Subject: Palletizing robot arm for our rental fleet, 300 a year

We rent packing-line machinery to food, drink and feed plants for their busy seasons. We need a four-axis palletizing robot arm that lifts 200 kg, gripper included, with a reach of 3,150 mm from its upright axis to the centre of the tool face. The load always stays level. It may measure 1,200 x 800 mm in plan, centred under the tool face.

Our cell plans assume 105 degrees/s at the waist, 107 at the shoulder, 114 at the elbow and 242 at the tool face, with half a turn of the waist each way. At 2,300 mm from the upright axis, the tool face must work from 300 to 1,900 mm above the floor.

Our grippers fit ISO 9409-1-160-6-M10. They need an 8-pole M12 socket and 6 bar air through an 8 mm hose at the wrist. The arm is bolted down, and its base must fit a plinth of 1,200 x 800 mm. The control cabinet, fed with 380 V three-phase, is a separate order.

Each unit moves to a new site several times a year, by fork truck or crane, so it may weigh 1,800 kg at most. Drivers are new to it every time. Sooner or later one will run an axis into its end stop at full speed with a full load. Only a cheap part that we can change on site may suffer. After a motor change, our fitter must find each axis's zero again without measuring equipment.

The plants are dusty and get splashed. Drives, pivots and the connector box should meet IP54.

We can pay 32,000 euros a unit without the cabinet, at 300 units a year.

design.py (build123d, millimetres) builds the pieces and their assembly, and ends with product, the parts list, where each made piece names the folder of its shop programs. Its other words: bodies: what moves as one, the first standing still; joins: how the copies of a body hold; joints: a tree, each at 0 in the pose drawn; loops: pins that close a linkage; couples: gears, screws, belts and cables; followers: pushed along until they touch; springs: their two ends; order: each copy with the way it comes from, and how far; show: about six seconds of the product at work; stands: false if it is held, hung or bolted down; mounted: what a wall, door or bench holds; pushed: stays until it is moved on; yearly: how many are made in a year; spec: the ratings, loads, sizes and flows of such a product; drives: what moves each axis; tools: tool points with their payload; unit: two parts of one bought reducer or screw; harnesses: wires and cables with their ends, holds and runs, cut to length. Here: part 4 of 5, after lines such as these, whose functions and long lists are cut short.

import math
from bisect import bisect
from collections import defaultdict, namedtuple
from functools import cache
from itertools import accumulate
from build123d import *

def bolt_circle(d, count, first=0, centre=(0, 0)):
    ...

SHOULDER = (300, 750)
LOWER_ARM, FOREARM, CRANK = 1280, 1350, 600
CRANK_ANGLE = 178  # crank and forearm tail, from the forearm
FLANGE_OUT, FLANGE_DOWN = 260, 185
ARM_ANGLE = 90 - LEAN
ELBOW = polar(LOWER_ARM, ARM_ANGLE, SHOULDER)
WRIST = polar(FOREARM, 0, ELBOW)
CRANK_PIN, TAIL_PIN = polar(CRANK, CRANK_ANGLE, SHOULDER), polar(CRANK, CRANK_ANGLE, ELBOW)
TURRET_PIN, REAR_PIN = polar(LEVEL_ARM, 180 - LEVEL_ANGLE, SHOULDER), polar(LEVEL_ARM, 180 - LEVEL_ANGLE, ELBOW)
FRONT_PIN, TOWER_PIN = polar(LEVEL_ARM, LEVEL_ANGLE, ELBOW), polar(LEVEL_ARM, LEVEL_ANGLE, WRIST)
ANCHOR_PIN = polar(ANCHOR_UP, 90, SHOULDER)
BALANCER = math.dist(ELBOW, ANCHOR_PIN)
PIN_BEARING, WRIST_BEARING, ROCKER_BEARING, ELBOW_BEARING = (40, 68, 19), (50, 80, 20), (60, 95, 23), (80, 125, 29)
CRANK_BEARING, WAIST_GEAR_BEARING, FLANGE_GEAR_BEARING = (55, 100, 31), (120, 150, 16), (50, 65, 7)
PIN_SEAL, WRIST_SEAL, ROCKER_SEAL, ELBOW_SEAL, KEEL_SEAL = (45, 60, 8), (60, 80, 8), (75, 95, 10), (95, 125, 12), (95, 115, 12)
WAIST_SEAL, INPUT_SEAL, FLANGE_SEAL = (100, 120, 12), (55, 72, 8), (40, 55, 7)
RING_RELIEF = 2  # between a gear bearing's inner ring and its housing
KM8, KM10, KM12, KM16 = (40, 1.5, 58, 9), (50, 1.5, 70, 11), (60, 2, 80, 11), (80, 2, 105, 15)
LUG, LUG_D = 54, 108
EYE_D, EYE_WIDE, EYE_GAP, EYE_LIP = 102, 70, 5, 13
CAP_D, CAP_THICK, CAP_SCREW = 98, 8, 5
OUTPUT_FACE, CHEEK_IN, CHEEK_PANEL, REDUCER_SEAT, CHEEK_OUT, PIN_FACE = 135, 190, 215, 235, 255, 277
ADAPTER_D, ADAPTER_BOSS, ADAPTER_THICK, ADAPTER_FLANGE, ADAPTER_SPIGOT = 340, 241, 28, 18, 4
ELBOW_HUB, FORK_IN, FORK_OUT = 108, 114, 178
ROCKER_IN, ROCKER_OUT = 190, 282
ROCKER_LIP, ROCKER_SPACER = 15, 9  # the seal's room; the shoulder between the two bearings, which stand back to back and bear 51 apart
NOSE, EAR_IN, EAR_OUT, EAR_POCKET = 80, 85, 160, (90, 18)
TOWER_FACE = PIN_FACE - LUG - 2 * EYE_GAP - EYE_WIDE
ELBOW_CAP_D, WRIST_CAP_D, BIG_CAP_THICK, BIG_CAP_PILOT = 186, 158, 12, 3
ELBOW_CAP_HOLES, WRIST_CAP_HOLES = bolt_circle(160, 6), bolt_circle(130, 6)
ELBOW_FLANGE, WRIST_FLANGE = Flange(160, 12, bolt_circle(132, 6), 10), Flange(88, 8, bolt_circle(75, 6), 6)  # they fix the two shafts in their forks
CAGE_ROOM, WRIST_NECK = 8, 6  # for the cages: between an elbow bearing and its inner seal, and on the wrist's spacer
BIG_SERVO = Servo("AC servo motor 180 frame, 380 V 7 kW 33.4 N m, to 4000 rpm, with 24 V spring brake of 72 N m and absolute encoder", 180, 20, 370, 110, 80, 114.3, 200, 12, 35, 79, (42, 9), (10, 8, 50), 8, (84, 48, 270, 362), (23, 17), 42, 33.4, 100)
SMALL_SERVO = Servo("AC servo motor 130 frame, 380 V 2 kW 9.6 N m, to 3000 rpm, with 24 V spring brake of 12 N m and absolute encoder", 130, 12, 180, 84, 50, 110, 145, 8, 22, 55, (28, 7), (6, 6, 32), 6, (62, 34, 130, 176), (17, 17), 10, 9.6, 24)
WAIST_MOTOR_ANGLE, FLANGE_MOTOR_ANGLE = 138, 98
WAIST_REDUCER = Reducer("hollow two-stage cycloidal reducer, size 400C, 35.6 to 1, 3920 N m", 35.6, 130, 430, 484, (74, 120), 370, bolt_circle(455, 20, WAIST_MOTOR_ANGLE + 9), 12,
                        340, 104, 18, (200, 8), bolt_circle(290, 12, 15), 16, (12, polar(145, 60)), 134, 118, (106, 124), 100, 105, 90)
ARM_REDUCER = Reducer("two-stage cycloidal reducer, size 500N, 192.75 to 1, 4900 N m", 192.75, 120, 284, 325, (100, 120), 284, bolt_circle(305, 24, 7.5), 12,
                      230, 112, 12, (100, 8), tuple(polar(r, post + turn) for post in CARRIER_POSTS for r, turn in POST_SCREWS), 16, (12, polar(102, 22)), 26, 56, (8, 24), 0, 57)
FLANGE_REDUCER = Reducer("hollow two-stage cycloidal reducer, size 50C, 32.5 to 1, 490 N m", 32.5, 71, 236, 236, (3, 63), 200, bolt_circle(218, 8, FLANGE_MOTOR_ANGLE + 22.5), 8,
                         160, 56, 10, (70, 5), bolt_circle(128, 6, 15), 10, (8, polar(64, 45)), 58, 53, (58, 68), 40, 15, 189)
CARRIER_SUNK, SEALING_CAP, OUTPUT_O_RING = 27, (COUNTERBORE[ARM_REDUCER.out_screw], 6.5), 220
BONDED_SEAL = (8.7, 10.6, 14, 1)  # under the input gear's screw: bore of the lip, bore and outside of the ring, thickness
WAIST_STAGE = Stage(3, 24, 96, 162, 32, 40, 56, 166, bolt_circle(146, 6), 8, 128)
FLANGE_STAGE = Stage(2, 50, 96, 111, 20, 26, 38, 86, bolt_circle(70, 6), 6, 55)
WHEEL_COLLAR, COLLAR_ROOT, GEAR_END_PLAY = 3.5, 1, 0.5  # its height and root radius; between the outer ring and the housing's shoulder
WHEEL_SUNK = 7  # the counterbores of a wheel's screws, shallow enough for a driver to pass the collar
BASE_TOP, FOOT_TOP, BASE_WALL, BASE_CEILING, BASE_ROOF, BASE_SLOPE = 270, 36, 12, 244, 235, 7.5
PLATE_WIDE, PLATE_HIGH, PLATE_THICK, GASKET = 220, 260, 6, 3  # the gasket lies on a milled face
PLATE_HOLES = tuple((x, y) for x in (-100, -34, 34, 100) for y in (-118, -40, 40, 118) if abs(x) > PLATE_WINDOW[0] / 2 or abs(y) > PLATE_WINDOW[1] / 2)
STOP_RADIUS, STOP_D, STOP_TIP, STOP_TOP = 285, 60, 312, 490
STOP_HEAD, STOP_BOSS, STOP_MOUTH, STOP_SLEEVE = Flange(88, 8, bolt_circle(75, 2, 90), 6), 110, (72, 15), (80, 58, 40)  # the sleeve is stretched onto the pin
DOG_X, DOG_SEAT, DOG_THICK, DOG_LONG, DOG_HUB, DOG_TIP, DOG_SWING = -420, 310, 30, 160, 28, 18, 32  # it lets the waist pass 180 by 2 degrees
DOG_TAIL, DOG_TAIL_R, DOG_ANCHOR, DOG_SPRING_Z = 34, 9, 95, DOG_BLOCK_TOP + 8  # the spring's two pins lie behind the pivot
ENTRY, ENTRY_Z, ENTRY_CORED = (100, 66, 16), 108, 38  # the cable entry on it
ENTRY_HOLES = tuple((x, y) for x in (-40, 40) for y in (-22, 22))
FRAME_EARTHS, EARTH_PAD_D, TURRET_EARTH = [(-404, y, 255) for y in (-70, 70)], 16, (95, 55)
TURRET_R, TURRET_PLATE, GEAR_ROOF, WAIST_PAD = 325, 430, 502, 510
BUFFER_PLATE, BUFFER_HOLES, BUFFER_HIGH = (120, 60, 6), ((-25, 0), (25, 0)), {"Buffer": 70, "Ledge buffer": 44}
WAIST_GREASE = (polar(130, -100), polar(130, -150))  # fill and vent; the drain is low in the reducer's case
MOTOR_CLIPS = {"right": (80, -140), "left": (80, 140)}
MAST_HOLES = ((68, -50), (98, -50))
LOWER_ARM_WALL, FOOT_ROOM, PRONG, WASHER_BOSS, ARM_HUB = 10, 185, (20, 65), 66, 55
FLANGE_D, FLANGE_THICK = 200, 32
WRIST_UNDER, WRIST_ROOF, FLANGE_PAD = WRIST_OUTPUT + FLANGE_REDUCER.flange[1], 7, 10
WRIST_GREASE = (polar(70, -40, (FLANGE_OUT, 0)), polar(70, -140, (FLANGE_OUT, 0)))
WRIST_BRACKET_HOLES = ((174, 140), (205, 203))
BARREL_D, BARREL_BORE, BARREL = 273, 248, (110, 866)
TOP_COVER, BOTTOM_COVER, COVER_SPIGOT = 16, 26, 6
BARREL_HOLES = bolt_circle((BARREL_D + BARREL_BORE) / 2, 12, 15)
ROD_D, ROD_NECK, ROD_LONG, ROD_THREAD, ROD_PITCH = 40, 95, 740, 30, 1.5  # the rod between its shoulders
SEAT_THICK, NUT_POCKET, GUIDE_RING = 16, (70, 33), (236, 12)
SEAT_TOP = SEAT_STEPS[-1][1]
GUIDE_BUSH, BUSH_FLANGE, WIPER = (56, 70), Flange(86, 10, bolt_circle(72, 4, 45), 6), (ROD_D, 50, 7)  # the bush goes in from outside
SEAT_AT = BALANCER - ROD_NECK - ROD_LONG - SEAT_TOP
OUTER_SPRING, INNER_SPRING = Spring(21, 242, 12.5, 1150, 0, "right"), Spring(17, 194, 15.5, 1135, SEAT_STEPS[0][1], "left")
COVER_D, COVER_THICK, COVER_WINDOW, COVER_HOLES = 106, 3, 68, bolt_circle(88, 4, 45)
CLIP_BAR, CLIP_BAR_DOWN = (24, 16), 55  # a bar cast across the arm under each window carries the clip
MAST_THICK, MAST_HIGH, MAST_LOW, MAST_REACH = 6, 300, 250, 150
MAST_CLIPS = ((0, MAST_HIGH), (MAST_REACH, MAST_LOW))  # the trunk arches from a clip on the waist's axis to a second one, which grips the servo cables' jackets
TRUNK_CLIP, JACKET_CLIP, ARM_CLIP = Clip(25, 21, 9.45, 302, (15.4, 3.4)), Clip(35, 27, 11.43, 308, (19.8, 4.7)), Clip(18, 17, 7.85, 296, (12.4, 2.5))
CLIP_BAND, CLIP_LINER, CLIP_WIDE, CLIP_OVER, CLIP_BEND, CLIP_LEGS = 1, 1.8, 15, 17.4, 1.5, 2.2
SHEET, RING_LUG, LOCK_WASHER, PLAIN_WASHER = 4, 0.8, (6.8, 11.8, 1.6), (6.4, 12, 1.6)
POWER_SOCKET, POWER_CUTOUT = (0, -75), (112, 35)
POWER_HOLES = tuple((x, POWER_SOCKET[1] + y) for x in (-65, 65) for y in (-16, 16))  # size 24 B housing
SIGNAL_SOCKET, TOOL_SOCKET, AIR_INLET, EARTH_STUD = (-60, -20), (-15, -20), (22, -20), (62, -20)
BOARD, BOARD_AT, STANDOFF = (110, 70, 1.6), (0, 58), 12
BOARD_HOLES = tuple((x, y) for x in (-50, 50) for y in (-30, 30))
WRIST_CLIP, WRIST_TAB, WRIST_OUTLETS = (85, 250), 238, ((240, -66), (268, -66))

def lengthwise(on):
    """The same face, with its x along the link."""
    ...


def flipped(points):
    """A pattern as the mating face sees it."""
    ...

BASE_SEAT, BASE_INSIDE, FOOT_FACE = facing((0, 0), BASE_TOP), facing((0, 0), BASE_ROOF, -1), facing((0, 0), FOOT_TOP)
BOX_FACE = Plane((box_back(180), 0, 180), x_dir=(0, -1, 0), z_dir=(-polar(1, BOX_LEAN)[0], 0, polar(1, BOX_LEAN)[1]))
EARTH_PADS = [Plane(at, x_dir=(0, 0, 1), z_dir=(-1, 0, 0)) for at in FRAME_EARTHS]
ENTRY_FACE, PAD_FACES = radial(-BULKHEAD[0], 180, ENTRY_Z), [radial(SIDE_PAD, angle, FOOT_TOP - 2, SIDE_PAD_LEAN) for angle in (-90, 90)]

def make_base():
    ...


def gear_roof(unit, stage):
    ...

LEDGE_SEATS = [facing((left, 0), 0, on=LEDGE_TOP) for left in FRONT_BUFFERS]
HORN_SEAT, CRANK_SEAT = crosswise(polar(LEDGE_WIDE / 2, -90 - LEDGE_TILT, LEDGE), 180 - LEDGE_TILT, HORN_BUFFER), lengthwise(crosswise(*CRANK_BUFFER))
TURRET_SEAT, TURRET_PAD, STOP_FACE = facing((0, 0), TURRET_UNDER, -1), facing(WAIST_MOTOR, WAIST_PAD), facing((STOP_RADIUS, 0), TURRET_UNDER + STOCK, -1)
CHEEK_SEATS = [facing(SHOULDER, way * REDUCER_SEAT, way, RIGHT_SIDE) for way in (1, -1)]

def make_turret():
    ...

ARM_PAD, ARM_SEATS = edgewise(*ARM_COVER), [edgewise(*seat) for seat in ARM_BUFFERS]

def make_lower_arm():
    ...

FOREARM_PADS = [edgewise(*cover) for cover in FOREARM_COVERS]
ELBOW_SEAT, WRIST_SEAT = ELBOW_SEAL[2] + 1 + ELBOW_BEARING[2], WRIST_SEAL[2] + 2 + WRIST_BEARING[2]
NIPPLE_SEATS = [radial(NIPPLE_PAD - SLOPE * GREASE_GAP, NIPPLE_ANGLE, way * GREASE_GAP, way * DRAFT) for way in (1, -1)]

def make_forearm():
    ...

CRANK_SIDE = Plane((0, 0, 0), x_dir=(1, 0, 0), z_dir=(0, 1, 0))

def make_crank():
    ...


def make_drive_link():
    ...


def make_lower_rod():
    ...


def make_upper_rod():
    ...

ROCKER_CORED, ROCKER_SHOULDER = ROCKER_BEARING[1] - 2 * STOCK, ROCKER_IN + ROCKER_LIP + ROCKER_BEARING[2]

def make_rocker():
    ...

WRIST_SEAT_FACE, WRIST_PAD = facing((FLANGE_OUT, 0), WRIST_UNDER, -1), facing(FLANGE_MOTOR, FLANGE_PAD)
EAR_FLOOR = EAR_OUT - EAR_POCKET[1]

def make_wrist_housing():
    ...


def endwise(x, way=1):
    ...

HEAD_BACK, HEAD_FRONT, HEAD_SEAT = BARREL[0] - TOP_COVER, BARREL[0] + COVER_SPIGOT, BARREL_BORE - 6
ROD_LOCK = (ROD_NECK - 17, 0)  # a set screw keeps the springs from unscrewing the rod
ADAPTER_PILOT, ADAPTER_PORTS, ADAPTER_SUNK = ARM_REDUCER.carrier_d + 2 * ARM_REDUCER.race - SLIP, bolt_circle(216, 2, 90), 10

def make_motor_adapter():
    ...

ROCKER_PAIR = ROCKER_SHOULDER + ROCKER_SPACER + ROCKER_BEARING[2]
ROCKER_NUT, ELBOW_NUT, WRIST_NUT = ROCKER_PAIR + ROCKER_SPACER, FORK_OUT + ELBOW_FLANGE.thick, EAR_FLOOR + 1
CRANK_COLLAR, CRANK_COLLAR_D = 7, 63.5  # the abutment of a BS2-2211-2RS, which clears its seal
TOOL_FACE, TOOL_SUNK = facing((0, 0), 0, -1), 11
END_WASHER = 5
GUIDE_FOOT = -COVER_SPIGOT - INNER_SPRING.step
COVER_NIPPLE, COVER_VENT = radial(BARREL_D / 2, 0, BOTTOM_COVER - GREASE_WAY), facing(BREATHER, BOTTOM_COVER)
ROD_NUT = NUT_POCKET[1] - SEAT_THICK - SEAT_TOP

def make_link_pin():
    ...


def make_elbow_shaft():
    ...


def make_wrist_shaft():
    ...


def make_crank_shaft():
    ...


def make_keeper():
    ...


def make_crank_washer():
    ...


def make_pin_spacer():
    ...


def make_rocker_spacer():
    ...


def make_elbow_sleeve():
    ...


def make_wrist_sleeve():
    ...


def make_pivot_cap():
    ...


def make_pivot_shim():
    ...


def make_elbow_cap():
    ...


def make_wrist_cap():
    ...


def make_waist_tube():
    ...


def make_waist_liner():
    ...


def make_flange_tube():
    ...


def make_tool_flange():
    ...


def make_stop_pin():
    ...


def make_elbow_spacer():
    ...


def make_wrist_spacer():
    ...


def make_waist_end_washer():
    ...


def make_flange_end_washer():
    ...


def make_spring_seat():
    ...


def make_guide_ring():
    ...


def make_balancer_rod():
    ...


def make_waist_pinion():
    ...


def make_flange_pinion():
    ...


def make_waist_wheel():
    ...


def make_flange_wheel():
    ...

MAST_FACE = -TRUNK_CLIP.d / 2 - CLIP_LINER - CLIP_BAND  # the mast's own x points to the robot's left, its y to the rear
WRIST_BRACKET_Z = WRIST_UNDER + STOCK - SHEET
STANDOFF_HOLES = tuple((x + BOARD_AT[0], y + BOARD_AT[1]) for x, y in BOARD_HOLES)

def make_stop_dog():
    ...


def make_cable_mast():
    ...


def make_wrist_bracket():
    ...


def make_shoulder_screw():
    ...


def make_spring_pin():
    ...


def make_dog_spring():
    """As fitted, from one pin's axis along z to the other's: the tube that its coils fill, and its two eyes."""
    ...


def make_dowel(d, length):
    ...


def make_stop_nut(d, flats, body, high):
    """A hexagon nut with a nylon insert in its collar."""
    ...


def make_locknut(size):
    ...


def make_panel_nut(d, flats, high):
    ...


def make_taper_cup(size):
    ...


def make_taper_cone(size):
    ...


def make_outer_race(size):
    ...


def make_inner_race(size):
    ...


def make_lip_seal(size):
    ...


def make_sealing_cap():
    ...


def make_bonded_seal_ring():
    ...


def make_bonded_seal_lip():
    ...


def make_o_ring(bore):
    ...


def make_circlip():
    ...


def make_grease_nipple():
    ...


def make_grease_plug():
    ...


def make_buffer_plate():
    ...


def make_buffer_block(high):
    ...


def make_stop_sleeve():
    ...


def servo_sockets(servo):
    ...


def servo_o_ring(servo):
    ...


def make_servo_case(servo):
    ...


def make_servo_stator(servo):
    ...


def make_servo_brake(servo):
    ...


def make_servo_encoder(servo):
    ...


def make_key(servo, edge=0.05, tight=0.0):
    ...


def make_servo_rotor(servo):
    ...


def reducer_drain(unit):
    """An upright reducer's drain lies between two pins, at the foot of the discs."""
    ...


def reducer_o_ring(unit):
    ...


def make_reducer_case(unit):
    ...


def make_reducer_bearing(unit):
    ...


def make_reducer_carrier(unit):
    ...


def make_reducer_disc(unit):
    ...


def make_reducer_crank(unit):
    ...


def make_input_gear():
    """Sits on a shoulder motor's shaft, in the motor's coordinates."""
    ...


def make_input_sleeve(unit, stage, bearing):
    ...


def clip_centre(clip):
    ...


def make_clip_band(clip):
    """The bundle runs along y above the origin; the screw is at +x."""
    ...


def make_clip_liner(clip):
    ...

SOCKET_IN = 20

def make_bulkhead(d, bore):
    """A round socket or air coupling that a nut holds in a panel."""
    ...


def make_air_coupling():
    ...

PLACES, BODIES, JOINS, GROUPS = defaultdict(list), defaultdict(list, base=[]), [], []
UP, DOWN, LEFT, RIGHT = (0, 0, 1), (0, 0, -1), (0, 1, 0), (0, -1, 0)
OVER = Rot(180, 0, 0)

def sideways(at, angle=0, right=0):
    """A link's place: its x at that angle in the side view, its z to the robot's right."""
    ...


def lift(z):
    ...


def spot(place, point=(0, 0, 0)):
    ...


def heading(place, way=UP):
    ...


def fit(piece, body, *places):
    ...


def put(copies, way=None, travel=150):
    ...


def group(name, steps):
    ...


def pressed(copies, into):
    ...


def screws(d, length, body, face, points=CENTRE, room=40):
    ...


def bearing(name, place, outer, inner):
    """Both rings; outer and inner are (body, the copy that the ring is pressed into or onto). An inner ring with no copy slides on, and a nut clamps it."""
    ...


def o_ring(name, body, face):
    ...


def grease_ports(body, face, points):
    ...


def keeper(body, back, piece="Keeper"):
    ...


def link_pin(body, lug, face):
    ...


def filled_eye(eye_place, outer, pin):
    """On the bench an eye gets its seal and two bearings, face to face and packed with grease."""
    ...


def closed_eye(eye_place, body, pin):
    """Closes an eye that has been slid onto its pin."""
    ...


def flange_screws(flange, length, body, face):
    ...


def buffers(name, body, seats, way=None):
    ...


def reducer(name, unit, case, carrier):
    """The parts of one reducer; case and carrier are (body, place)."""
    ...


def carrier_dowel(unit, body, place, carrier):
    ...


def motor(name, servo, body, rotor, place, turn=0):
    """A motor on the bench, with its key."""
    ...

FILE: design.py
def motor_screws(servo, body, place):
    return screws(servo.screw, 35 if servo is BIG_SERVO else 25, body, place * lift(servo.flange), bolt_circle(servo.circle, 4, 45))


def geared_motor(axis, name, servo, stage, body, place, turn):
    rotor, turn = f"{axis.lower()} rotor", turn + 180 / stage.pinion
    end = place * lift(-servo.length - 1) * OVER
    bench = (motor(name, servo, body, rotor, place, turn) + put(fit(f"{axis} pinion", rotor, place * Rot(0, 0, turn)), DOWN) + put(fit(f"{axis} end washer", rotor, end), DOWN)
             + screws(servo.end_screw, 20, rotor, end * lift(END_WASHER)))
    return put(group(f"{axis.lower()} motor", bench), UP, 300) + motor_screws(servo, body, place)


def hollow_gear(axis, unit, stage, gear_bearing, seal, place, turn, housing, output):
    """A hollow reducer with its tube and wheel, fitted into its housing from below."""
    body, sleeve, roof = housing[0], f"{axis.lower()} gear", unit.flange[1] + gear_roof(unit, stage)
    wheel, drain = place * Rot(0, 0, turn) * lift(stage.wheel_z), place * reducer_drain(unit).location
    bench = (put(reducer(f"{axis} reducer", unit, (body, place), (output, place)) + fit(f"{axis} reducer sleeve", sleeve, place * Rot(0, 0, turn)))
             + put(fit("Grease plug", body, drain), heading(drain), 40) + put(pressed(fit(f"{axis} tube", output, place), f"{axis} reducer carrier-1"), DOWN, 300)
             + carrier_dowel(unit, output, place, f"{axis} reducer carrier-1")
             + o_ring(f"{axis} reducer O-ring", body, place * lift(unit.flange[1])) + put(fit(f"{axis} wheel", sleeve, wheel), UP)
             + screws(stage.screw, 35 if stage is WAIST_STAGE else 20, sleeve, wheel * lift(stage.wheel_wide - WHEEL_SUNK), stage.holes)
             + put(bearing(f"{axis} gear bearing", place * lift(roof - GEAR_END_PLAY), housing, (sleeve, f"{axis} reducer sleeve-1")), UP))
    return (put(pressed(fit(f"{axis} tube seal", body, place * lift(roof + gear_bearing[2] + RING_RELIEF + seal[2]) * OVER), housing[1]), DOWN, 200) + put(group(f"{axis.lower()} reducer", bench), DOWN, 300)
            + screws(unit.case_screw, 50 if unit is WAIST_REDUCER else 65, body, place * lift(unit.flange[0] + unit.case_screw + 3) * OVER, flipped(unit.case_holes)))


def shoulder_drive(axis, seat, link_body, output):
    """Reducer, adapter and motor on one cheek."""
    unit, way, rotor = ARM_REDUCER, heading(seat), f"{axis} rotor"
    adapter = seat * lift(unit.flange[1] - unit.flange[0]) * Rot(0, 0, 180 * (way[1] > 0))  # the weep hole points down
    place = SHOULDER_MOTORS[axis]
    end, caps = place * lift(-BIG_SERVO.length - 11) * OVER, fit("Sealing cap", link_body, *(output * Pos(*at, unit.carrier) for at in unit.out_holes))
    bench = (motor("Large motor", BIG_SERVO, "turret", rotor, place) + put(fit("Arm reducer input gear", rotor, place), heading(end))
             + put(fit("Bonded seal ring", rotor, end) + fit("Bonded seal lip", rotor, end), heading(end)) + screws(8, 25, rotor, end * lift(BONDED_SEAL[3])))
    parts = reducer("Arm reducer", unit, ("turret", seat * lift(-unit.flange[0])), (link_body, output))
    carrier = next(copy for copy in parts if "carrier" in copy)
    return (put(group(f"{axis} reducer", put(parts) + carrier_dowel(unit, link_body, output, carrier) + o_ring("Output O-ring", link_body, output * OVER)), way, 250)
            + screws(unit.out_screw, 110, link_body, output * lift(unit.carrier - CARRIER_SUNK), unit.out_holes) + put(pressed(caps, carrier), way)
            + o_ring("Arm reducer O-ring", "turret", adapter) + put(plate := fit("Motor adapter", "turret", adapter), way)
            + screws(unit.case_screw, 50, "turret", adapter * lift(ADAPTER_FLANGE - ADAPTER_SUNK), unit.case_holes)
            + put(pressed(fit("Input seal", "turret", adapter * lift(INPUT_SEAL[2]) * OVER), plate[0]), way)
            + grease_ports("turret", adapter * lift(ADAPTER_THICK), ADAPTER_PORTS) + put(group(f"{axis} motor", bench), way, 250) + motor_screws(BIG_SERVO, "turret", place))


def clip(name, size, body, place, screw=12, sunk=0):
    room = 45 + sunk
    return put(fit(f"{name} band", body, place) + fit(f"{name} liner", body, place), heading(place), room) + screws(6, screw, body, place * Pos(size.screw, 0, CLIP_LEGS), room=room)


def clip_on_sheet(name, size, body, place):
    return clip(name, size, body, place, 16) + put(fit("Nut M6", body, place * Pos(size.screw, 0, -SHEET) * OVER), heading(place, DOWN), 30)


def earth_screw(body, pad):
    # The ring lug lies between the washers; the metal under them is masked in painting and stays bare
    way, lug = heading(pad), pad * lift(PLAIN_WASHER[2] + RING_LUG)
    return put(fit("Plain washer", body, pad), way, 40) + put(fit("Lock washer", body, lug), way, 40) + put(fit("Earth screw", body, lug * lift(LOCK_WASHER[2])), way, 40)


def arm_cover(body, pad):
    return put(fit("Arm cover", body, pad), heading(pad)) + screws(CAP_SCREW, 10, body, pad * lift(COVER_THICK), COVER_HOLES)


def forearm_bearings(name, at, face, seat, seal, shaft):
    """A spacer, two bearings back to back and two seals; seal is a seal's place on the right side."""
    steps = put(fit(f"{name} spacer", shaft, FOREARM_AT * Pos(at)), RIGHT, 250)
    for side in (Location(), OVER):
        place = FOREARM_AT * Pos(at) * side
        steps += put(bearing(f"{name} bearing", place * lift(face - seat), ("forearm", "Forearm-1"), [shaft]), heading(place))
        steps += put(pressed(fit(f"{name} seal", "forearm", place * lift(face - 0.5) * seal), "Forearm-1"), heading(place))
    return steps


def bulkhead(piece, nut, body, face, sheet):
    return put(fit(piece, body, face), heading(face), 60) + put(fit(nut, body, face * lift(-sheet) * OVER), heading(face, DOWN), 40)


EYE_AT = EYE_GAP + EYE_WIDE / 2
ARM_AT, FOREARM_AT, WRIST_AT = sideways(SHOULDER, ARM_ANGLE), sideways(ELBOW), Pos(WRIST[0], 0, WRIST[1])
CRANK_AT = sideways(SHOULDER, CRANK_ANGLE) * CRANK_SIDE.location.inverse()
LINK_AT, LOWER_ROD_AT, UPPER_ROD_AT = sideways(CRANK_PIN, ARM_ANGLE, LUG / 2 + EYE_AT), sideways(TURRET_PIN, ARM_ANGLE, PIN_FACE + EYE_AT), sideways(FRONT_PIN, 0, TOWER_FACE + EYE_AT)
HEAD_AT = sideways(ELBOW, math.degrees(math.atan2(ANCHOR_PIN[1] - ELBOW[1], ANCHOR_PIN[0] - ELBOW[0])), -PIN_FACE - EYE_AT) * OVER
ROD_EYE_AT, BALANCER_AT = HEAD_AT * Pos(BALANCER, 0) * Rot(0, 0, 180), HEAD_AT * endwise(0).location
WAIST_MOTOR_AT, FLANGE_MOTOR_AT = TURRET_PAD.location, WRIST_AT * WRIST_PAD.location * Rot(0, 0, 90)
SHOULDER_MOTORS = {axis: seat.location * lift(CHEEK_OUT - REDUCER_SEAT + ADAPTER_THICK) * Rot(0, 0, turn) for axis, seat, turn in zip(("elbow", "shoulder"), CHEEK_SEATS, (-90, 90))}
PLATE_AT = BOX_FACE.location * lift(0.85 * GASKET)
PANEL = PLATE_AT * lift(PLATE_THICK)
BOARD_PLACE = PLATE_AT * Pos(*BOARD_AT, -STANDOFF) * Rot(0, 180, 0)
OUTLETS = [WRIST_AT * Pos(WRIST_TAB, y, z) * Rot(0, 90, 0) for y, z in WRIST_OUTLETS]
MAST_AT = lift(GEAR_ROOF) * Rot(0, 0, 90)
MAST_CLIPS_AT = {name: (piece, size, Plane((x, MAST_FACE, GEAR_ROOF + high), x_dir=(way, 0, 0), z_dir=LEFT).location)
                 for (name, piece, size, way), (x, high) in zip((("axis", "Trunk clip", TRUNK_CLIP, 1), ("turret", "Jacket clip", JACKET_CLIP, -1)), MAST_CLIPS)}
COVERS = {"arm": ("lower arm", ARM_AT * ARM_PAD.location), "forearm": ("forearm", FOREARM_AT * FOREARM_PADS[0].location), "nose": ("forearm", FOREARM_AT * FOREARM_PADS[1].location)}
ARM_CLIPS_AT = {**{name: ("turret", Pos(*at, GEAR_ROOF) * Rot(0, 0, 180) * Pos(-ARM_CLIP.screw, 0)) for name, at in MOTOR_CLIPS.items()},
                **{name: (body, pad * Pos(-ARM_CLIP.screw, 0, -CLIP_BAR_DOWN)) for name, (body, pad) in COVERS.items()}}
SPRINGS = {"Outer spring": OUTER_SPRING, "Inner spring": INNER_SPRING}
DOG_SPRING_ENDS = [(body, (DOG_X - back, 0, DOG_SPRING_Z)) for body, back in (("base", DOG_ANCHOR), ("stop dog", DOG_TAIL))]
EARTHS = {"frame": ("base", EARTH_PADS[0].location, DOWN), "base bond": ("base", EARTH_PADS[1].location, DOWN), "turret bond": ("turret", Pos(*TURRET_EARTH, GEAR_ROOF), (1, 0, 0))}  # and the way the wire leaves
WRIST_CLIP_AT = WRIST_AT * Pos(*WRIST_CLIP, WRIST_BRACKET_Z + SHEET) * Rot(0, 0, -90)


def waist_steps():
    dog, stop = Pos(DOG_X, 0, DOG_SEAT), Pos(STOP_RADIUS, 0, STOP_TOP)
    pins = [step for (body, at), seat in zip(DOG_SPRING_ENDS, ("Base-1", "Stop dog-1")) for step in put(pressed(fit("Spring pin", body, Pos(at)), seat), UP)]
    base = group("base", put(fit("Base", "base", Location())) + put(fit("Stop dog", "stop dog", dog), UP) + put(fit("Dog screw", "base", dog), UP)
                 + pins + put(fit("Dog spring", None, Pos(DOG_SPRING_ENDS[0][1]) * Rot(0, 90, 0)), UP))
    upside_down = (put(fit("Turret", "turret", Location())) + hollow_gear("Waist", WAIST_REDUCER, WAIST_STAGE, WAIST_GEAR_BEARING, WAIST_SEAL, lift(BASE_TOP), WAIST_MOTOR_ANGLE, ("turret", "Turret-1"), "base")
                   + put(fit("Stop pin", "turret", stop), UP, 200) + flange_screws(STOP_HEAD, 20, "turret", stop) + put(pressed(fit("Stop sleeve", "turret", Pos(STOP_RADIUS, 0, STOP_TIP)), "Stop pin-1"), DOWN)
                   + put(fit("Waist liner", "base", lift(BASE_TOP)), DOWN, 300) + put(base, DOWN, 300) + screws(16, 60, "base", BASE_INSIDE.location, flipped(WAIST_REDUCER.out_holes)))
    return (put(group("waist", upside_down)) + grease_ports("turret", lift(GEAR_ROOF), WAIST_GREASE)
            + buffers("Ledge buffer", "turret", [seat.location for seat in LEDGE_SEATS], UP) + buffers("Buffer", "turret", [HORN_SEAT.location, CRANK_SEAT.location], UP)
            + put(fit("Cable mast", "turret", MAST_AT), UP) + screws(6, 16, "turret", lift(GEAR_ROOF + MAST_THICK), MAST_HOLES)
            + link_pin("turret", "Turret-1", sideways(TURRET_PIN, 0, PIN_FACE)) + link_pin("turret", "Turret-1", sideways(ANCHOR_PIN, 0, -PIN_FACE) * OVER)
            + geared_motor("Waist", "Large motor", BIG_SERVO, WAIST_STAGE, "turret", WAIST_MOTOR_AT, WAIST_MOTOR_ANGLE))


def shoulder_steps():
    """The crank lies on the press with its reducer face down, and a stepped sleeve drives the bearing in by its outer ring.
    The ram then reaches through the crank's bore and presses the stub shaft into the arm's prong, which a post backs through the arm's reducer pilot."""
    prong = ARM_AT * lift(PRONG[1])
    stub = group("crank shaft", put(pressed(fit("Crank shaft", "lower arm", prong), "Lower arm-1")) + put(bearing("Crank bearing", prong * lift(CRANK_COLLAR), ("crank", "Crank-1"), ("lower arm", "Crank shaft-1")), RIGHT)
                 + put(fit("Circlip", "lower arm", prong * lift(CRANK_COLLAR + CRANK_BEARING[2] + 0.05)), RIGHT))
    crank = group("crank", put(fit("Crank", "crank", CRANK_AT)) + put(stub, LEFT) + link_pin("crank", "Crank-1", sideways(CRANK_PIN, 0, LUG / 2)))
    arm = (put(fit("Lower arm", "lower arm", ARM_AT)) + buffers("Buffer", "lower arm", [ARM_AT * lengthwise(seat).location for seat in ARM_SEATS])
           + put(crank, RIGHT, 300) + keeper("lower arm", ARM_AT * lift(PRONG[0]) * OVER, "Crank washer"))
    return (put(group("lower arm", arm), UP, 700) + shoulder_drive("shoulder", CHEEK_SEATS[1].location, "lower arm", ARM_AT * lift(-OUTPUT_FACE) * OVER)
            + shoulder_drive("elbow", CHEEK_SEATS[0].location, "crank", sideways(SHOULDER, CRANK_ANGLE, OUTPUT_FACE)))


def elbow_steps():
    """Each elbow bearing has a grease room of its own; the outer seal's lip looks outward, and lets old grease out."""
    fork, forearm = ARM_AT * Pos(LOWER_ARM, 0) * OVER * lift(FORK_OUT), put(fit("Forearm", "forearm", FOREARM_AT))
    for side, seat in zip((FOREARM_AT, FOREARM_AT * OVER), NIPPLE_SEATS):
        forearm += put(pressed(fit("Keel seal", "forearm", side * lift(ELBOW_HUB - ELBOW_SEAT - CAGE_ROOM - KEEL_SEAL[2])), "Forearm-1"), heading(side))
        forearm += put(fit("Grease nipple", "forearm", FOREARM_AT * seat.location), heading(FOREARM_AT * seat.location), 40)
    forearm += (forearm_bearings("Elbow", (0, 0), ELBOW_HUB, ELBOW_SEAT, lift(-ELBOW_SEAL[2]), "lower arm") + forearm_bearings("Wrist", (FOREARM, 0), NOSE, WRIST_SEAT, OVER, "wrist")
                + link_pin("forearm", "Forearm-1", sideways(TAIL_PIN, 0, LUG / 2)))
    return (put(group("forearm", forearm), UP, 400) + put(fit("Elbow sleeve", "lower arm", fork * OVER), LEFT, 300) + flange_screws(ELBOW_FLANGE, 35, "lower arm", fork)
            + put(fit("Elbow shaft", "lower arm", FOREARM_AT), RIGHT, 600) + put(fit("Locknut KM16", "lower arm", fork * lift(ELBOW_FLANGE.thick)), LEFT, 250))


def rocker_steps():
    """The upper rod is hung on the rocker first; both then slide onto their pins together."""
    rocker, rod, hub = ("rocker", "Rocker-1"), ("upper rod", "Upper rod-1"), FOREARM_AT * lift(ROCKER_SHOULDER)
    rear, front = UPPER_ROD_AT * OVER, UPPER_ROD_AT * Pos(FOREARM, 0)
    filled = group("upper rod", put(fit("Upper rod", "upper rod", UPPER_ROD_AT)) + filled_eye(rear, rod, "rocker") + filled_eye(front, rod, "wrist"))
    bench = (put(fit("Rocker", "rocker", FOREARM_AT)) + put(bearing("Rocker bearing", hub * OVER, rocker, ["lower arm"]), LEFT)
             + put(pressed(fit("Rocker seal", "rocker", FOREARM_AT * lift(ROCKER_IN + 0.5)), "Rocker-1"), LEFT)
             + put(fit("Rocker spacer", "lower arm", hub), RIGHT) + put(bearing("Rocker bearing", hub * lift(ROCKER_SPACER), rocker, ["lower arm"]), RIGHT)
             + link_pin(*rocker, sideways(REAR_PIN, 0, PIN_FACE)) + link_pin(*rocker, sideways(FRONT_PIN, 0, PIN_FACE - LUG) * OVER) + put(filled, LEFT) + closed_eye(rear, "upper rod", "rocker"))
    return (put(group("rocker", bench), RIGHT, 250) + closed_eye(front, "upper rod", "wrist")
            + put(fit("Rocker spacer", "lower arm", FOREARM_AT * lift(ROCKER_PAIR)), RIGHT) + put(fit("Locknut KM12", "lower arm", FOREARM_AT * lift(ROCKER_NUT)), RIGHT)
            + put(fit("Elbow cap", "rocker", FOREARM_AT * lift(ROCKER_OUT)), RIGHT) + screws(CAP_SCREW, 16, "rocker", FOREARM_AT * lift(ROCKER_OUT + BIG_CAP_THICK - CAP_SCREW), ELBOW_CAP_HOLES))


def wrist_steps():
    axis, under = sideways(WRIST), WRIST_AT * lift(WRIST_BRACKET_Z)
    tool = WRIST_AT * Pos(FLANGE_OUT, 0, -FLANGE_DOWN)
    bracket = group("wrist bracket", put(fit("Wrist bracket", "wrist", under)) + bulkhead("Tool socket", "Panel nut M16", "wrist", OUTLETS[0], SHEET)
                    + bulkhead("Air coupling", "Panel nut M16", "wrist", OUTLETS[1], SHEET))
    bench = (put(fit("Wrist housing", "wrist", WRIST_AT))
             + hollow_gear("Flange", FLANGE_REDUCER, FLANGE_STAGE, FLANGE_GEAR_BEARING, FLANGE_SEAL, tool * lift(FLANGE_THICK), FLANGE_MOTOR_ANGLE, ("wrist", "Wrist housing-1"), "flange")
             + put(fit("Tool flange", "flange", tool), DOWN) + screws(10, 35, "flange", tool * lift(TOOL_SUNK) * OVER, flipped(FLANGE_REDUCER.out_holes))
             + grease_ports("wrist", WRIST_AT * lift(WRIST_ROOF), WRIST_GREASE) + link_pin("wrist", "Wrist housing-1", sideways(TOWER_PIN, 0, TOWER_FACE))
             + geared_motor("Flange", "Small motor", SMALL_SERVO, FLANGE_STAGE, "wrist", FLANGE_MOTOR_AT, FLANGE_MOTOR_ANGLE - 90)
             + put(bracket, DOWN) + screws(6, 16, "wrist", under * OVER, flipped(WRIST_BRACKET_HOLES)))
    steps = (put(group("wrist", bench), (1, 0, 0), 300) + put(fit("Wrist shaft", "wrist", axis), RIGHT, 350) + flange_screws(WRIST_FLANGE, 25, "wrist", axis * lift(EAR_FLOOR))
             + put(fit("Wrist sleeve", "wrist", axis * lift(-WRIST_NUT)), LEFT) + put(fit("Locknut KM10", "wrist", axis * lift(-WRIST_NUT) * OVER), LEFT))
    for side in (axis * lift(EAR_OUT), axis * OVER * lift(EAR_OUT)):
        steps += put(fit("Wrist cap", "wrist", side), heading(side), 40) + screws(CAP_SCREW, 16, "wrist", side * lift(BIG_CAP_THICK - CAP_SCREW), WRIST_CAP_HOLES)
    return steps


def link_steps(piece, place, *pins):
    body, eyes = piece.lower(), list(zip((place, place * Pos(LOWER_ARM, 0)), pins))
    bench = put(fit(piece, body, place)) + [step for at, pin in eyes for step in filled_eye(at, (body, f"{piece}-1"), pin)]
    return put(group(body, bench), RIGHT, 400) + [step for at, pin in eyes for step in closed_eye(at, body, pin)]


def linkage_steps():
    return link_steps("Drive link", LINK_AT, "crank", "forearm") + link_steps("Lower rod", LOWER_ROD_AT, "turret", "rocker")

def balancer_steps():
    # It is closed in a press and hung with a split collar on its rod, which comes off once the arm leans further
    down, back = heading(BALANCER_AT), heading(BALANCER_AT, DOWN)
    seat, cover = BALANCER_AT * lift(SEAT_AT), BALANCER_AT * lift(BARREL[1])
    face, nipple = cover * lift(BOTTOM_COVER), cover * COVER_NIPPLE.location
    piston = group("piston", put(fit("Spring seat", "balancer rod", seat)) + put(pressed(fit("Guide ring", "balancer rod", seat * lift(-GUIDE_RING[1])), "Spring seat-1"), down)
                   + put(fit("Balancer rod", "balancer rod", seat * lift(SEAT_TOP)), down) + put(fit("Rod nut", "balancer rod", seat * lift(SEAT_TOP + ROD_NUT) * OVER), back))
    press = (put(fit("Balancer cover", "balancer", cover)) + put(pressed(fit("Spring guide", "balancer", cover * lift(GUIDE_FOOT) * OVER), "Balancer cover-1"), back)
             + put(fit("Guide bush", "balancer", face * OVER), down) + flange_screws(BUSH_FLANGE, 20, "balancer", face)
             + put(pressed(fit("Rod wiper", "balancer", face * lift(BUSH_FLANGE.thick - WIPER[2])), "Guide bush-1"), down)
             + put(fit("Breather", "balancer", cover * COVER_VENT.location), down, 40) + put(fit("Grease nipple", "balancer", nipple), heading(nipple), 40)
             + put(fit("Balancer barrel", "balancer", BALANCER_AT), back, 350) + screws(6, 40, "balancer", face, BARREL_HOLES)
             + [step for name, spring in SPRINGS.items() for step in put(fit(name, None, seat * lift(spring.step)), back, 800)]
             + put(piston, back, 950) + put(fit("Rod eye", "balancer rod", ROD_EYE_AT), down) + put(fit("Set screw", "balancer rod", ROD_EYE_AT * OVER * Pos(*ROD_LOCK, ROD_THREAD / 2 + 12)), RIGHT, 40)
             + put(fit("Balancer head", "balancer", HEAD_AT), back) + screws(6, 30, "balancer", BALANCER_AT * lift(HEAD_BACK) * OVER, BARREL_HOLES)
             + filled_eye(HEAD_AT, ("balancer", "Balancer head-1"), "lower arm") + filled_eye(ROD_EYE_AT, ("balancer rod", "Rod eye-1"), "turret"))
    return put(group("balancer", press), LEFT, 300) + closed_eye(HEAD_AT, "balancer", "lower arm") + closed_eye(ROD_EYE_AT, "balancer rod", "turret")


def harness_steps():
    """The harness has been drawn in; its clips and the split entry now close round it, those in the arms through the open windows."""
    entry = ENTRY_FACE.location
    return ([step for piece, size, place in MAST_CLIPS_AT.values() for step in clip(piece, size, "turret", place, 10)]
            + [step for name, seat in ARM_CLIPS_AT.items() for step in clip("Arm clip", ARM_CLIP, *seat, sunk=CLIP_BAR_DOWN * (name in COVERS))] + clip_on_sheet("Arm clip", ARM_CLIP, "wrist", WRIST_CLIP_AT)
            + put(fit("Cable entry frame", "base", entry) + fit("Cable entry insert", "base", entry), heading(PANEL), 250) + screws(6, 25, "base", entry * lift(ENTRY[2]), ENTRY_HOLES))


def closing_steps():
    inward = heading(PLATE_AT, DOWN)
    bench = (put(fit("Connector plate", "base", PLATE_AT)) + put(fit("Power socket", "base", PANEL * Pos(POWER_SOCKET)), heading(PANEL)) + screws(4, 10, "base", PANEL * lift(4), POWER_HOLES)
             + bulkhead("Signal socket", "Panel nut M25", "base", PANEL * Pos(SIGNAL_SOCKET), PLATE_THICK) + bulkhead("Tool socket", "Panel nut M16", "base", PANEL * Pos(TOOL_SOCKET), PLATE_THICK)
             + bulkhead("Air coupling", "Panel nut M16", "base", PANEL * Pos(AIR_INLET), PLATE_THICK) + earth_screw("base", PLATE_AT * Pos(EARTH_STUD) * OVER)
             + put(fit("Standoff", "base", *(PLATE_AT * Pos(at) * OVER for at in STANDOFF_HOLES)), inward, 40) + put(fit("Encoder board", "base", BOARD_PLACE), inward, 40)
             + screws(3, 6, "base", BOARD_PLACE * lift(BOARD[2]), BOARD_HOLES))
    return ([step for seat in COVERS.values() for step in arm_cover(*seat)] + [step for body, pad, _ in EARTHS.values() for step in earth_screw(body, pad)]
            + put(fit("Plate gasket", "base", BOX_FACE.location), heading(PANEL)) + put(group("connector plate", bench), heading(PANEL)) + screws(6, 20, "base", PANEL, PLATE_HOLES))


STEPS = waist_steps() + shoulder_steps() + elbow_steps() + wrist_steps() + rocker_steps() + linkage_steps() + balancer_steps() + harness_steps() + closing_steps()


# ======== Wiring ========
# Supplies, drives and the two-channel stop circuit are in the cabinet; a stop takes torque and brake voltage away, and the spring brakes close.
# 380 V, 16 A each    servo drives 1 to 3 > power socket > single cores of 4 mm2 > screened servo cables > waist, shoulder and elbow motors
# 380 V, 6 A          servo drive 4 > power socket > single cores of 1 mm2 > screened servo cable > flange motor
# 24 V, 1.2 A each    four brake outputs > power socket > single cores of 0.5 mm2 > a 600 V pair in each servo cable > brakes
# 5 V, 0.5 A          the drives' encoder ports > signal socket > encoder board > screened pairs > encoders, which also report the windings' temperature
# 3.6 V, 0.3 mA       lithium cell on the encoder board > the same cables > the encoders' turn counters
# 24 V, 1 A; 6 bar    tool socket and air coupling at the base > their twins at the wrist
# Every screen goes through to the cabinet on a contact of its socket, and is earthed at the motor's plug.
# The waist twists the 0.65 m of trunk on its axis by 280 degrees a metre, twice what a jacketed servo cable bears. So the servo cores pass it loose,
# in a sleeve inside the liner; their jackets and screens begin at the mast's jacket clip. The thin signal cables are torsion types for 300 degrees a metre.

ENCODER_PINS = ("+5V", "GND", "SD{}+", "SD{}-", "VBAT", "GND", "SCREEN")
TRUNK_PINS = ("+5V", "+5V", "GND", "GND", *(name.format(axis) for axis in range(1, 5) for name in ENCODER_PINS[2:4]), "SCREEN")
CORE_COLOURS = ("white", "brown", "green", "yellow", "grey", "pink", "blue", "red", "black", "violet", "orange", "white", "black")
PHASES = (("U", "brown"), ("V", "black"), ("W", "grey"), ("PE", "green-yellow"))
SERVO_CABLE = {4: 12.5, 1: 8.5}  # mm2: across
MOTORS = [("Large motor case-1", BIG_SERVO, WAIST_MOTOR_AT, 4, 16), ("Large motor case-2", BIG_SERVO, SHOULDER_MOTORS["shoulder"], 4, 16),
          ("Large motor case-3", BIG_SERVO, SHOULDER_MOTORS["elbow"], 4, 16), ("Small motor case-1", SMALL_SERVO, FLANGE_MOTOR_AT, 1, 6)]


def behind(copy, by, face, **more):
    """The end at the back of a panel socket."""
    return {"on": copy, "by": by, "at": spot(face, (0, 0, 4 - SOCKET_IN)), "out": heading(face, DOWN), "row": heading(face, (1, 0, 0)), **more}


def in_clip(copy, size, place):
    return {"by": copy, "after": copy, "at": spot(place, (0, 0, clip_centre(size))), "along": heading(place, (0, 1, 0))}


def braided(*via):
    return {"via": list(via), "cover": "braid"}


def robot_harness():
    power, entry = PANEL * Pos(*POWER_SOCKET, -4), ENTRY_FACE.location
    ends = {"power": behind("Power socket-1", "ferrule", power, pins={str(k + 1): spot(power, (7 * (k // 2 - 7), 14 * (k % 2) - 7, 4 - SOCKET_IN)) for k in range(30)}),
            "jackets": {"by": "strip", "body": "turret", "at": spot(lift(30) * MAST_CLIPS_AT["turret"][2], (0, 0, clip_centre(JACKET_CLIP))), "along": UP},
            "earth": {"on": "Earth screw-1", "by": "ring M6", "at": spot(PLATE_AT, (*EARTH_STUD, -PLAIN_WASHER[2])), "out": heading(PLATE_AT, (-1, 0, 0)), "row": heading(PLATE_AT, DOWN)},
            **{name: {"on": f"Earth screw-{k}", "by": "ring M6", "at": spot(pad, (0, 0, PLAIN_WASHER[2])), "out": out, "row": heading(pad)} for k, (name, (_, pad, out)) in enumerate(EARTHS.items(), 2)},
            "tool in": behind("Tool socket-2", "M12 8", PANEL * Pos(TOOL_SOCKET)), "tool out": behind("Tool socket-1", "M12 8", OUTLETS[0]),
            "air in": behind("Air coupling-2", "fitting", PANEL * Pos(AIR_INLET)), "air out": behind("Air coupling-1", "fitting", OUTLETS[1])}
    wires = [["PE", *pins, "4 mm2 green-yellow PTFE flex 600 V"] for pins in (("power.29", "earth.1"), ("power.30", "frame.1"), ("base bond.1", "turret bond.1"))]
    cables = [{"kind": "8x0.25 screened torsion robot cable", "d": 6.3, "from": "tool in", "to": "tool out", "amps": 1}, {"kind": "PU hose 8x5", "d": 8, "from": "air in", "to": "air out"}]
    for axis, (copy, servo, place, area, amps) in enumerate(MOTORS, 1):
        for name, at, d, poles in zip(("motor", "encoder"), servo_sockets(servo), servo.sockets, (7, 12)):
            ends[f"{name} {axis}"] = {"on": copy, "by": f"M{d} {poles}", "at": spot(place, at), "out": heading(place, DOWN)}
        ends[f"board {axis}"] = {"board": "Encoder board-1", "ref": f"J{axis + 1}", "keyed": "numbered sleeves"}
        leads = [(f"{name}{axis}", area, colour, amps * (name != "PE")) for name, colour in PHASES]
        leads += [(f"BRAKE{axis}+", 0.5, "red", 1.2), (f"BRAKE{axis}-", 0.5, "blue", 1.2), (f"SCREEN{axis}", 0.5, "black", 0)]
        first = len(leads) * (axis - 1)
        wires += [[net, f"power.{first + pin}", f"jackets.{first + pin}", f"{size} mm2 {colour} PTFE flex 600 V", load] for pin, (net, size, colour, load) in enumerate(leads, 1)]
        cables.append({"kind": f"4x{area}+2x0.5 screened torsion robot cable, 600 V, PUR sheath", "d": SERVO_CABLE[area], "from": "jackets", "to": f"motor {axis}",
                       "cores": [[net, str(first + pin), str(pin), f"{colour} {size} mm2", load] for pin, (net, size, colour, load) in enumerate(leads, 1)]})
        cables.append({"kind": "6x0.25 screened torsion robot cable, twisted pairs", "d": 6.1, "from": f"board {axis}", "to": f"encoder {axis}",
                       "cores": [[net.format(axis), str(pin), str(pin), colour, 0.13 * (pin < 3)] for pin, (net, colour) in enumerate(zip(ENCODER_PINS, CORE_COLOURS), 1)]})
    clips = {**{name: place for name, (_, place) in ARM_CLIPS_AT.items()}, "wrist": WRIST_CLIP_AT}
    holds = {"base": {"by": "Cable entry insert-1", "after": "Cable entry insert-1", "at": spot(entry, (0, 0, ENTRY[2] / 2)), "along": heading(entry)},
             **{name: in_clip(f"{piece} liner-1", size, place) for name, (piece, size, place) in MAST_CLIPS_AT.items()},
             **{name: in_clip(f"Arm clip liner-{k}", ARM_CLIP, place) for k, (name, place) in enumerate(clips.items(), 1)}}
    # The slack in the box lets the connector plate tip out, to change the cell.
    runs = [{"via": ["power", 215, "base"], "cover": "ties"}, ["power", 100, "earth"], ["power", 290, "frame"], ["tool in", 290, "base"], ["air in", 260, "base"],
            *([f"board {axis}", 320, "base"] for axis in range(1, 5)), ["base bond", 195, "base"], ["turret", 295, [165, 40, 540], "turret bond"],
            {"via": ["base", 1105, [-140, 0, 40], [-35, 0, 75], [0, 0, 170], [0, 0, 480], "axis"], "cover": "sleeve"}, {"via": ["axis", 225, [65, 0, 850], "jackets"], "cover": "sleeve"}, ["jackets", 30, "turret"],
            ["turret", 410, [130, 15, 625], [45, 55, 570], "motor 1"], ["turret", 500, [130, 8, 600], [50, 30, 545], [-15, 105, 575], "encoder 1"],
            braided("turret", 345, [112, 20, 570], "left"), ["left", 450, [100, CHEEK_PANEL, 516], "motor 2"], ["left", 450, [100, CHEEK_PANEL, 516], "encoder 2"],
            braided("turret", 345, [135, -20, 570], "right"), ["right", 450, [100, -CHEEK_PANEL, 516], "motor 3"], ["right", 450, [100, -CHEEK_PANEL, 516], "encoder 3"],
            braided("turret", 975, [230, 20, 670], spot(ARM_AT, (20, -40, -30)), spot(ARM_AT, (300, -70, -30)), "arm"),
            braided("arm", 1265, spot(ARM_AT, (1100, 25, 0)), spot(FOREARM_AT, (-60, 50, 0)), spot(FOREARM_AT, (120, 170, 0)), "forearm"),
            braided("forearm", 565, "nose", 670, spot(FOREARM_AT, (1180, 40, -75)), spot(WRIST_AT, (-80, 215, -10)), "wrist"),
            ["wrist", 260, "motor 4"], ["wrist", 235, "encoder 4"], ["wrist", 100, "tool out"], ["wrist", 145, "air out"]]
    return {"name": "Robot", "after": "@balancer", "ends": ends, "holds": holds, "runs": runs, "wires": wires, "cables": cables}


HARNESSES = [robot_harness(),
             {"name": "Signal link", "after": "Encoder board-1", "runs": [{"via": ["socket", 85, "board"], "cover": "twisted"}],
              "ends": {"socket": behind("Signal socket-1", "solder", PANEL * Pos(SIGNAL_SOCKET), pitch=1.7), "board": {"board": "Encoder board-1", "ref": "J1"}},
              "wires": [[net, f"socket.{pin}", f"board.{pin}", f"AWG24 {colour}", 0.25 * (pin < 5)] for pin, (net, colour) in enumerate(zip(TRUNK_PINS, CORE_COLOURS), 1)]}]

if __name__ == "__main__":
    assembly = Compound(children=[
        *[place * make_base() for place in PLACES["Base"]],  # Base
        *[place * make_stop_dog() for place in PLACES["Stop dog"]],  # Stop dog
        *[place * make_shoulder_screw() for place in PLACES["Dog screw"]],  # Dog screw
        *[place * make_spring_pin() for place in PLACES["Spring pin"]],  # Spring pin
        *[place * make_dog_spring() for place in PLACES["Dog spring"]],  # Dog spring
        *[place * make_clip_band(TRUNK_CLIP) for place in PLACES["Trunk clip band"]],  # Trunk clip band
        *[place * make_clip_liner(TRUNK_CLIP) for place in PLACES["Trunk clip liner"]],  # Trunk clip liner
        *[place * make_clip_band(JACKET_CLIP) for place in PLACES["Jacket clip band"]],  # Jacket clip band
        *[place * make_clip_liner(JACKET_CLIP) for place in PLACES["Jacket clip liner"]],  # Jacket clip liner
        *[place * make_turret() for place in PLACES["Turret"]],  # Turret
        *[place * make_reducer_case(WAIST_REDUCER) for place in PLACES["Waist reducer case"]],  # Waist reducer case
        *[place * make_reducer_bearing(WAIST_REDUCER) for place in PLACES["Waist reducer main bearing"]],  # Waist reducer main bearing
        *[place * make_reducer_carrier(WAIST_REDUCER) for place in PLACES["Waist reducer carrier"]],  # Waist reducer carrier
        *[place * make_reducer_disc(WAIST_REDUCER) for place in PLACES["Waist reducer disc"]],  # Waist reducer disc
        *[place * make_reducer_crank(WAIST_REDUCER) for place in PLACES["Waist reducer eccentric"]],  # Waist reducer eccentric
        *[place * make_input_sleeve(WAIST_REDUCER, WAIST_STAGE, WAIST_GEAR_BEARING) for place in PLACES["Waist reducer sleeve"]],  # Waist reducer sleeve
        *[place * make_waist_tube() for place in PLACES["Waist tube"]],  # Waist tube
        *[place * make_waist_liner() for place in PLACES["Waist liner"]],  # Waist liner
        *[place * make_dowel(12, 30) for place in PLACES["Dowel 12"]],  # Dowel 12
        *[place * make_o_ring(reducer_o_ring(WAIST_REDUCER)) for place in PLACES["Waist reducer O-ring"]],  # Waist reducer O-ring
        *[place * make_waist_wheel() for place in PLACES["Waist wheel"]],  # Waist wheel
        *[place * make_outer_race(WAIST_GEAR_BEARING) for place in PLACES["Waist gear bearing outer ring"]],  # Waist gear bearing outer ring
        *[place * make_inner_race(WAIST_GEAR_BEARING) for place in PLACES["Waist gear bearing inner ring"]],  # Waist gear bearing inner ring
        *[place * make_lip_seal(WAIST_SEAL) for place in PLACES["Waist tube seal"]],  # Waist tube seal
        *[place * make_stop_pin() for place in PLACES["Stop pin"]],  # Stop pin
        *[place * make_stop_sleeve() for place in PLACES["Stop sleeve"]],  # Stop sleeve
        *[place * make_grease_nipple() for place in PLACES["Grease nipple"]],  # Grease nipple
        *[place * make_grease_plug() for place in PLACES["Grease plug"]],  # Grease plug
        *[place * make_buffer_plate() for place in PLACES["Buffer plate"]],  # Buffer plate
        *[place * make_buffer_block(BUFFER_HIGH["Buffer"]) for place in PLACES["Buffer block"]],  # Buffer block
        *[place * make_buffer_plate() for place in PLACES["Ledge buffer plate"]],  # Ledge buffer plate
        *[place * make_buffer_block(BUFFER_HIGH["Ledge buffer"]) for place in PLACES["Ledge buffer block"]],  # Ledge buffer block
        *[place * make_cable_mast() for place in PLACES["Cable mast"]],  # Cable mast
        *[place * make_stop_nut(6, 10, 5.2, 7) for place in PLACES["Nut M6"]],  # Nut M6
        *[place * make_link_pin() for place in PLACES["Link pin"]],  # Link pin
        *[place * make_keeper() for place in PLACES["Keeper"]],  # Keeper
        *[place * make_servo_case(BIG_SERVO) for place in PLACES["Large motor case"]],  # Large motor case
        *[place * make_servo_stator(BIG_SERVO) for place in PLACES["Large motor stator"]],  # Large motor stator
        *[place * make_servo_brake(BIG_SERVO) for place in PLACES["Large motor brake"]],  # Large motor brake
        *[place * make_servo_encoder(BIG_SERVO) for place in PLACES["Large motor encoder"]],  # Large motor encoder
        *[place * make_servo_rotor(BIG_SERVO) for place in PLACES["Large motor rotor"]],  # Large motor rotor
        *[place * make_o_ring(servo_o_ring(BIG_SERVO)) for place in PLACES["Large motor O-ring"]],  # Large motor O-ring
        *[place * make_key(BIG_SERVO) for place in PLACES["Large motor key"]],  # Large motor key
        *[place * make_waist_pinion() for place in PLACES["Waist pinion"]],  # Waist pinion
        *[place * make_waist_end_washer() for place in PLACES["Waist end washer"]],  # Waist end washer
        *[place * make_crank() for place in PLACES["Crank"]],  # Crank
        *[place * make_lower_arm() for place in PLACES["Lower arm"]],  # Lower arm
        *[place * make_crank_shaft() for place in PLACES["Crank shaft"]],  # Crank shaft
        *[place * make_crank_washer() for place in PLACES["Crank washer"]],  # Crank washer
        *[place * make_outer_race(CRANK_BEARING) for place in PLACES["Crank bearing outer ring"]],  # Crank bearing outer ring
        *[place * make_inner_race(CRANK_BEARING) for place in PLACES["Crank bearing inner ring"]],  # Crank bearing inner ring
        *[place * make_circlip() for place in PLACES["Circlip"]],  # Circlip
        *[place * make_input_gear() for place in PLACES["Arm reducer input gear"]],  # Arm reducer input gear
        *[place * make_reducer_case(ARM_REDUCER) for place in PLACES["Arm reducer case"]],  # Arm reducer case
        *[place * make_reducer_bearing(ARM_REDUCER) for place in PLACES["Arm reducer main bearing"]],  # Arm reducer main bearing
        *[place * make_reducer_carrier(ARM_REDUCER) for place in PLACES["Arm reducer carrier"]],  # Arm reducer carrier
        *[place * make_reducer_disc(ARM_REDUCER) for place in PLACES["Arm reducer disc"]],  # Arm reducer disc
        *[place * make_reducer_crank(ARM_REDUCER) for place in PLACES["Arm reducer eccentric"]],  # Arm reducer eccentric
        *[place * make_o_ring(reducer_o_ring(ARM_REDUCER)) for place in PLACES["Arm reducer O-ring"]],  # Arm reducer O-ring
        *[place * make_o_ring(OUTPUT_O_RING) for place in PLACES["Output O-ring"]],  # Output O-ring
        *[place * make_sealing_cap() for place in PLACES["Sealing cap"]],  # Sealing cap
        *[place * make_bonded_seal_ring() for place in PLACES["Bonded seal ring"]],  # Bonded seal ring
        *[place * make_bonded_seal_lip() for place in PLACES["Bonded seal lip"]],  # Bonded seal lip
        *[place * make_motor_adapter() for place in PLACES["Motor adapter"]],  # Motor adapter
        *[place * make_lip_seal(INPUT_SEAL) for place in PLACES["Input seal"]],  # Input seal
        *[place * make_forearm() for place in PLACES["Forearm"]],  # Forearm
        *[place * make_taper_cup(ELBOW_BEARING) for place in PLACES["Elbow bearing outer ring"]],  # Elbow bearing outer ring
        *[place * make_taper_cone(ELBOW_BEARING) for place in PLACES["Elbow bearing inner ring"]],  # Elbow bearing inner ring
        *[place * make_lip_seal(ELBOW_SEAL) for place in PLACES["Elbow seal"]],  # Elbow seal
        *[place * make_lip_seal(KEEL_SEAL) for place in PLACES["Keel seal"]],  # Keel seal
        *[place * make_elbow_spacer() for place in PLACES["Elbow spacer"]],  # Elbow spacer
        *[place * make_wrist_spacer() for place in PLACES["Wrist spacer"]],  # Wrist spacer
        *[place * make_taper_cup(WRIST_BEARING) for place in PLACES["Wrist bearing outer ring"]],  # Wrist bearing outer ring
        *[place * make_taper_cone(WRIST_BEARING) for place in PLACES["Wrist bearing inner ring"]],  # Wrist bearing inner ring
        *[place * make_lip_seal(WRIST_SEAL) for place in PLACES["Wrist seal"]],  # Wrist seal
        *[place * make_elbow_shaft() for place in PLACES["Elbow shaft"]],  # Elbow shaft
        *[place * make_elbow_sleeve() for place in PLACES["Elbow sleeve"]],  # Elbow sleeve
        *[place * make_locknut(KM16) for place in PLACES["Locknut KM16"]],  # Locknut KM16
        *[place * make_wrist_bracket() for place in PLACES["Wrist bracket"]],  # Wrist bracket
        *[place * make_bulkhead(16, 12) for place in PLACES["Tool socket"]],  # Tool socket
        *[place * make_panel_nut(16, 19, 2.8) for place in PLACES["Panel nut M16"]],  # Panel nut M16
        *[place * make_air_coupling() for place in PLACES["Air coupling"]],  # Air coupling
        *[place * make_clip_band(ARM_CLIP) for place in PLACES["Arm clip band"]],  # Arm clip band
        *[place * make_clip_liner(ARM_CLIP) for place in PLACES["Arm clip liner"]],  # Arm clip liner
        *[place * make_wrist_housing() for place in PLACES["Wrist housing"]],  # Wrist housing
        *[place * make_reducer_case(FLANGE_REDUCER) for place in PLACES["Flange reducer case"]],  # Flange reducer case
        *[place * make_reducer_bearing(FLANGE_REDUCER) for place in PLACES["Flange reducer main bearing"]],  # Flange reducer main bearing
        *[place * make_reducer_carrier(FLANGE_REDUCER) for place in PLACES["Flange reducer carrier"]],  # Flange reducer carrier
        *[place * make_reducer_disc(FLANGE_REDUCER) for place in PLACES["Flange reducer disc"]],  # Flange reducer disc
        *[place * make_reducer_crank(FLANGE_REDUCER) for place in PLACES["Flange reducer eccentric"]],  # Flange reducer eccentric
        *[place * make_input_sleeve(FLANGE_REDUCER, FLANGE_STAGE, FLANGE_GEAR_BEARING) for place in PLACES["Flange reducer sleeve"]],  # Flange reducer sleeve
        *[place * make_flange_tube() for place in PLACES["Flange tube"]],  # Flange tube
        *[place * make_dowel(8, 20) for place in PLACES["Dowel 8"]],  # Dowel 8
        *[place * make_o_ring(reducer_o_ring(FLANGE_REDUCER)) for place in PLACES["Flange reducer O-ring"]],  # Flange reducer O-ring
        *[place * make_flange_wheel() for place in PLACES["Flange wheel"]],  # Flange wheel
        *[place * make_outer_race(FLANGE_GEAR_BEARING) for place in PLACES["Flange gear bearing outer ring"]],  # Flange gear bearing outer ring
        *[place * make_inner_race(FLANGE_GEAR_BEARING) for place in PLACES["Flange gear bearing inner ring"]],  # Flange gear bearing inner ring
        *[place * make_lip_seal(FLANGE_SEAL) for place in PLACES["Flange tube seal"]],  # Flange tube seal
        *[place * make_tool_flange() for place in PLACES["Tool flange"]],  # Tool flange
        *[place * make_servo_case(SMALL_SERVO) for place in PLACES["Small motor case"]],  # Small motor case
        *[place * make_servo_stator(SMALL_SERVO) for place in PLACES["Small motor stator"]],  # Small motor stator
        *[place * make_servo_brake(SMALL_SERVO) for place in PLACES["Small motor brake"]],  # Small motor brake
        *[place * make_servo_encoder(SMALL_SERVO) for place in PLACES["Small motor encoder"]],  # Small motor encoder
        *[place * make_servo_rotor(SMALL_SERVO) for place in PLACES["Small motor rotor"]],  # Small motor rotor
        *[place * make_o_ring(servo_o_ring(SMALL_SERVO)) for place in PLACES["Small motor O-ring"]],  # Small motor O-ring
        *[place * make_key(SMALL_SERVO) for place in PLACES["Small motor key"]],  # Small motor key
        *[place * make_flange_pinion() for place in PLACES["Flange pinion"]],  # Flange pinion
        *[place * make_flange_end_washer() for place in PLACES["Flange end washer"]],  # Flange end washer
        *[place * make_wrist_shaft() for place in PLACES["Wrist shaft"]],  # Wrist shaft
        *[place * make_wrist_sleeve() for place in PLACES["Wrist sleeve"]],  # Wrist sleeve
        *[place * make_locknut(KM10) for place in PLACES["Locknut KM10"]],  # Locknut KM10
        *[place * make_wrist_cap() for place in PLACES["Wrist cap"]],  # Wrist cap
        *[place * make_upper_rod() for place in PLACES["Upper rod"]],  # Upper rod
        *[place * make_lip_seal(PIN_SEAL) for place in PLACES["Pin seal"]],  # Pin seal
        *[place * make_rocker() for place in PLACES["Rocker"]],  # Rocker
        *[place * make_lip_seal(ROCKER_SEAL) for place in PLACES["Rocker seal"]],  # Rocker seal
        *[place * make_taper_cup(PIN_BEARING) for place in PLACES["Pin bearing outer ring"]],  # Pin bearing outer ring
        *[place * make_taper_cone(PIN_BEARING) for place in PLACES["Pin bearing inner ring"]],  # Pin bearing inner ring
        *[place * make_pin_spacer() for place in PLACES["Pin spacer"]],  # Pin spacer
        *[place * make_locknut(KM8) for place in PLACES["Locknut KM8"]],  # Locknut KM8
        *[place * make_pivot_shim() for place in PLACES["Pivot shim"]],  # Pivot shim
        *[place * make_pivot_cap() for place in PLACES["Pivot cap"]],  # Pivot cap
        *[place * make_taper_cup(ROCKER_BEARING) for place in PLACES["Rocker bearing outer ring"]],  # Rocker bearing outer ring
        *[place * make_taper_cone(ROCKER_BEARING) for place in PLACES["Rocker bearing inner ring"]],  # Rocker bearing inner ring
        *[place * make_rocker_spacer() for place in PLACES["Rocker spacer"]],  # Rocker spacer
        *[place * make_locknut(KM12) for place in PLACES["Locknut KM12"]],  # Locknut KM12
        *[place * make_elbow_cap() for place in PLACES["Elbow cap"]],  # Elbow cap
        *[place * make_drive_link() for place in PLACES["Drive link"]],  # Drive link
        *[place * make_lower_rod() for place in PLACES["Lower rod"]],  # Lower rod
        *[place * make_spring_seat() for place in PLACES["Spring seat"]],  # Spring seat
        *[place * make_guide_ring() for place in PLACES["Guide ring"]],  # Guide ring
        *[place * make_balancer_rod() for place in PLACES["Balancer rod"]],  # Balancer rod
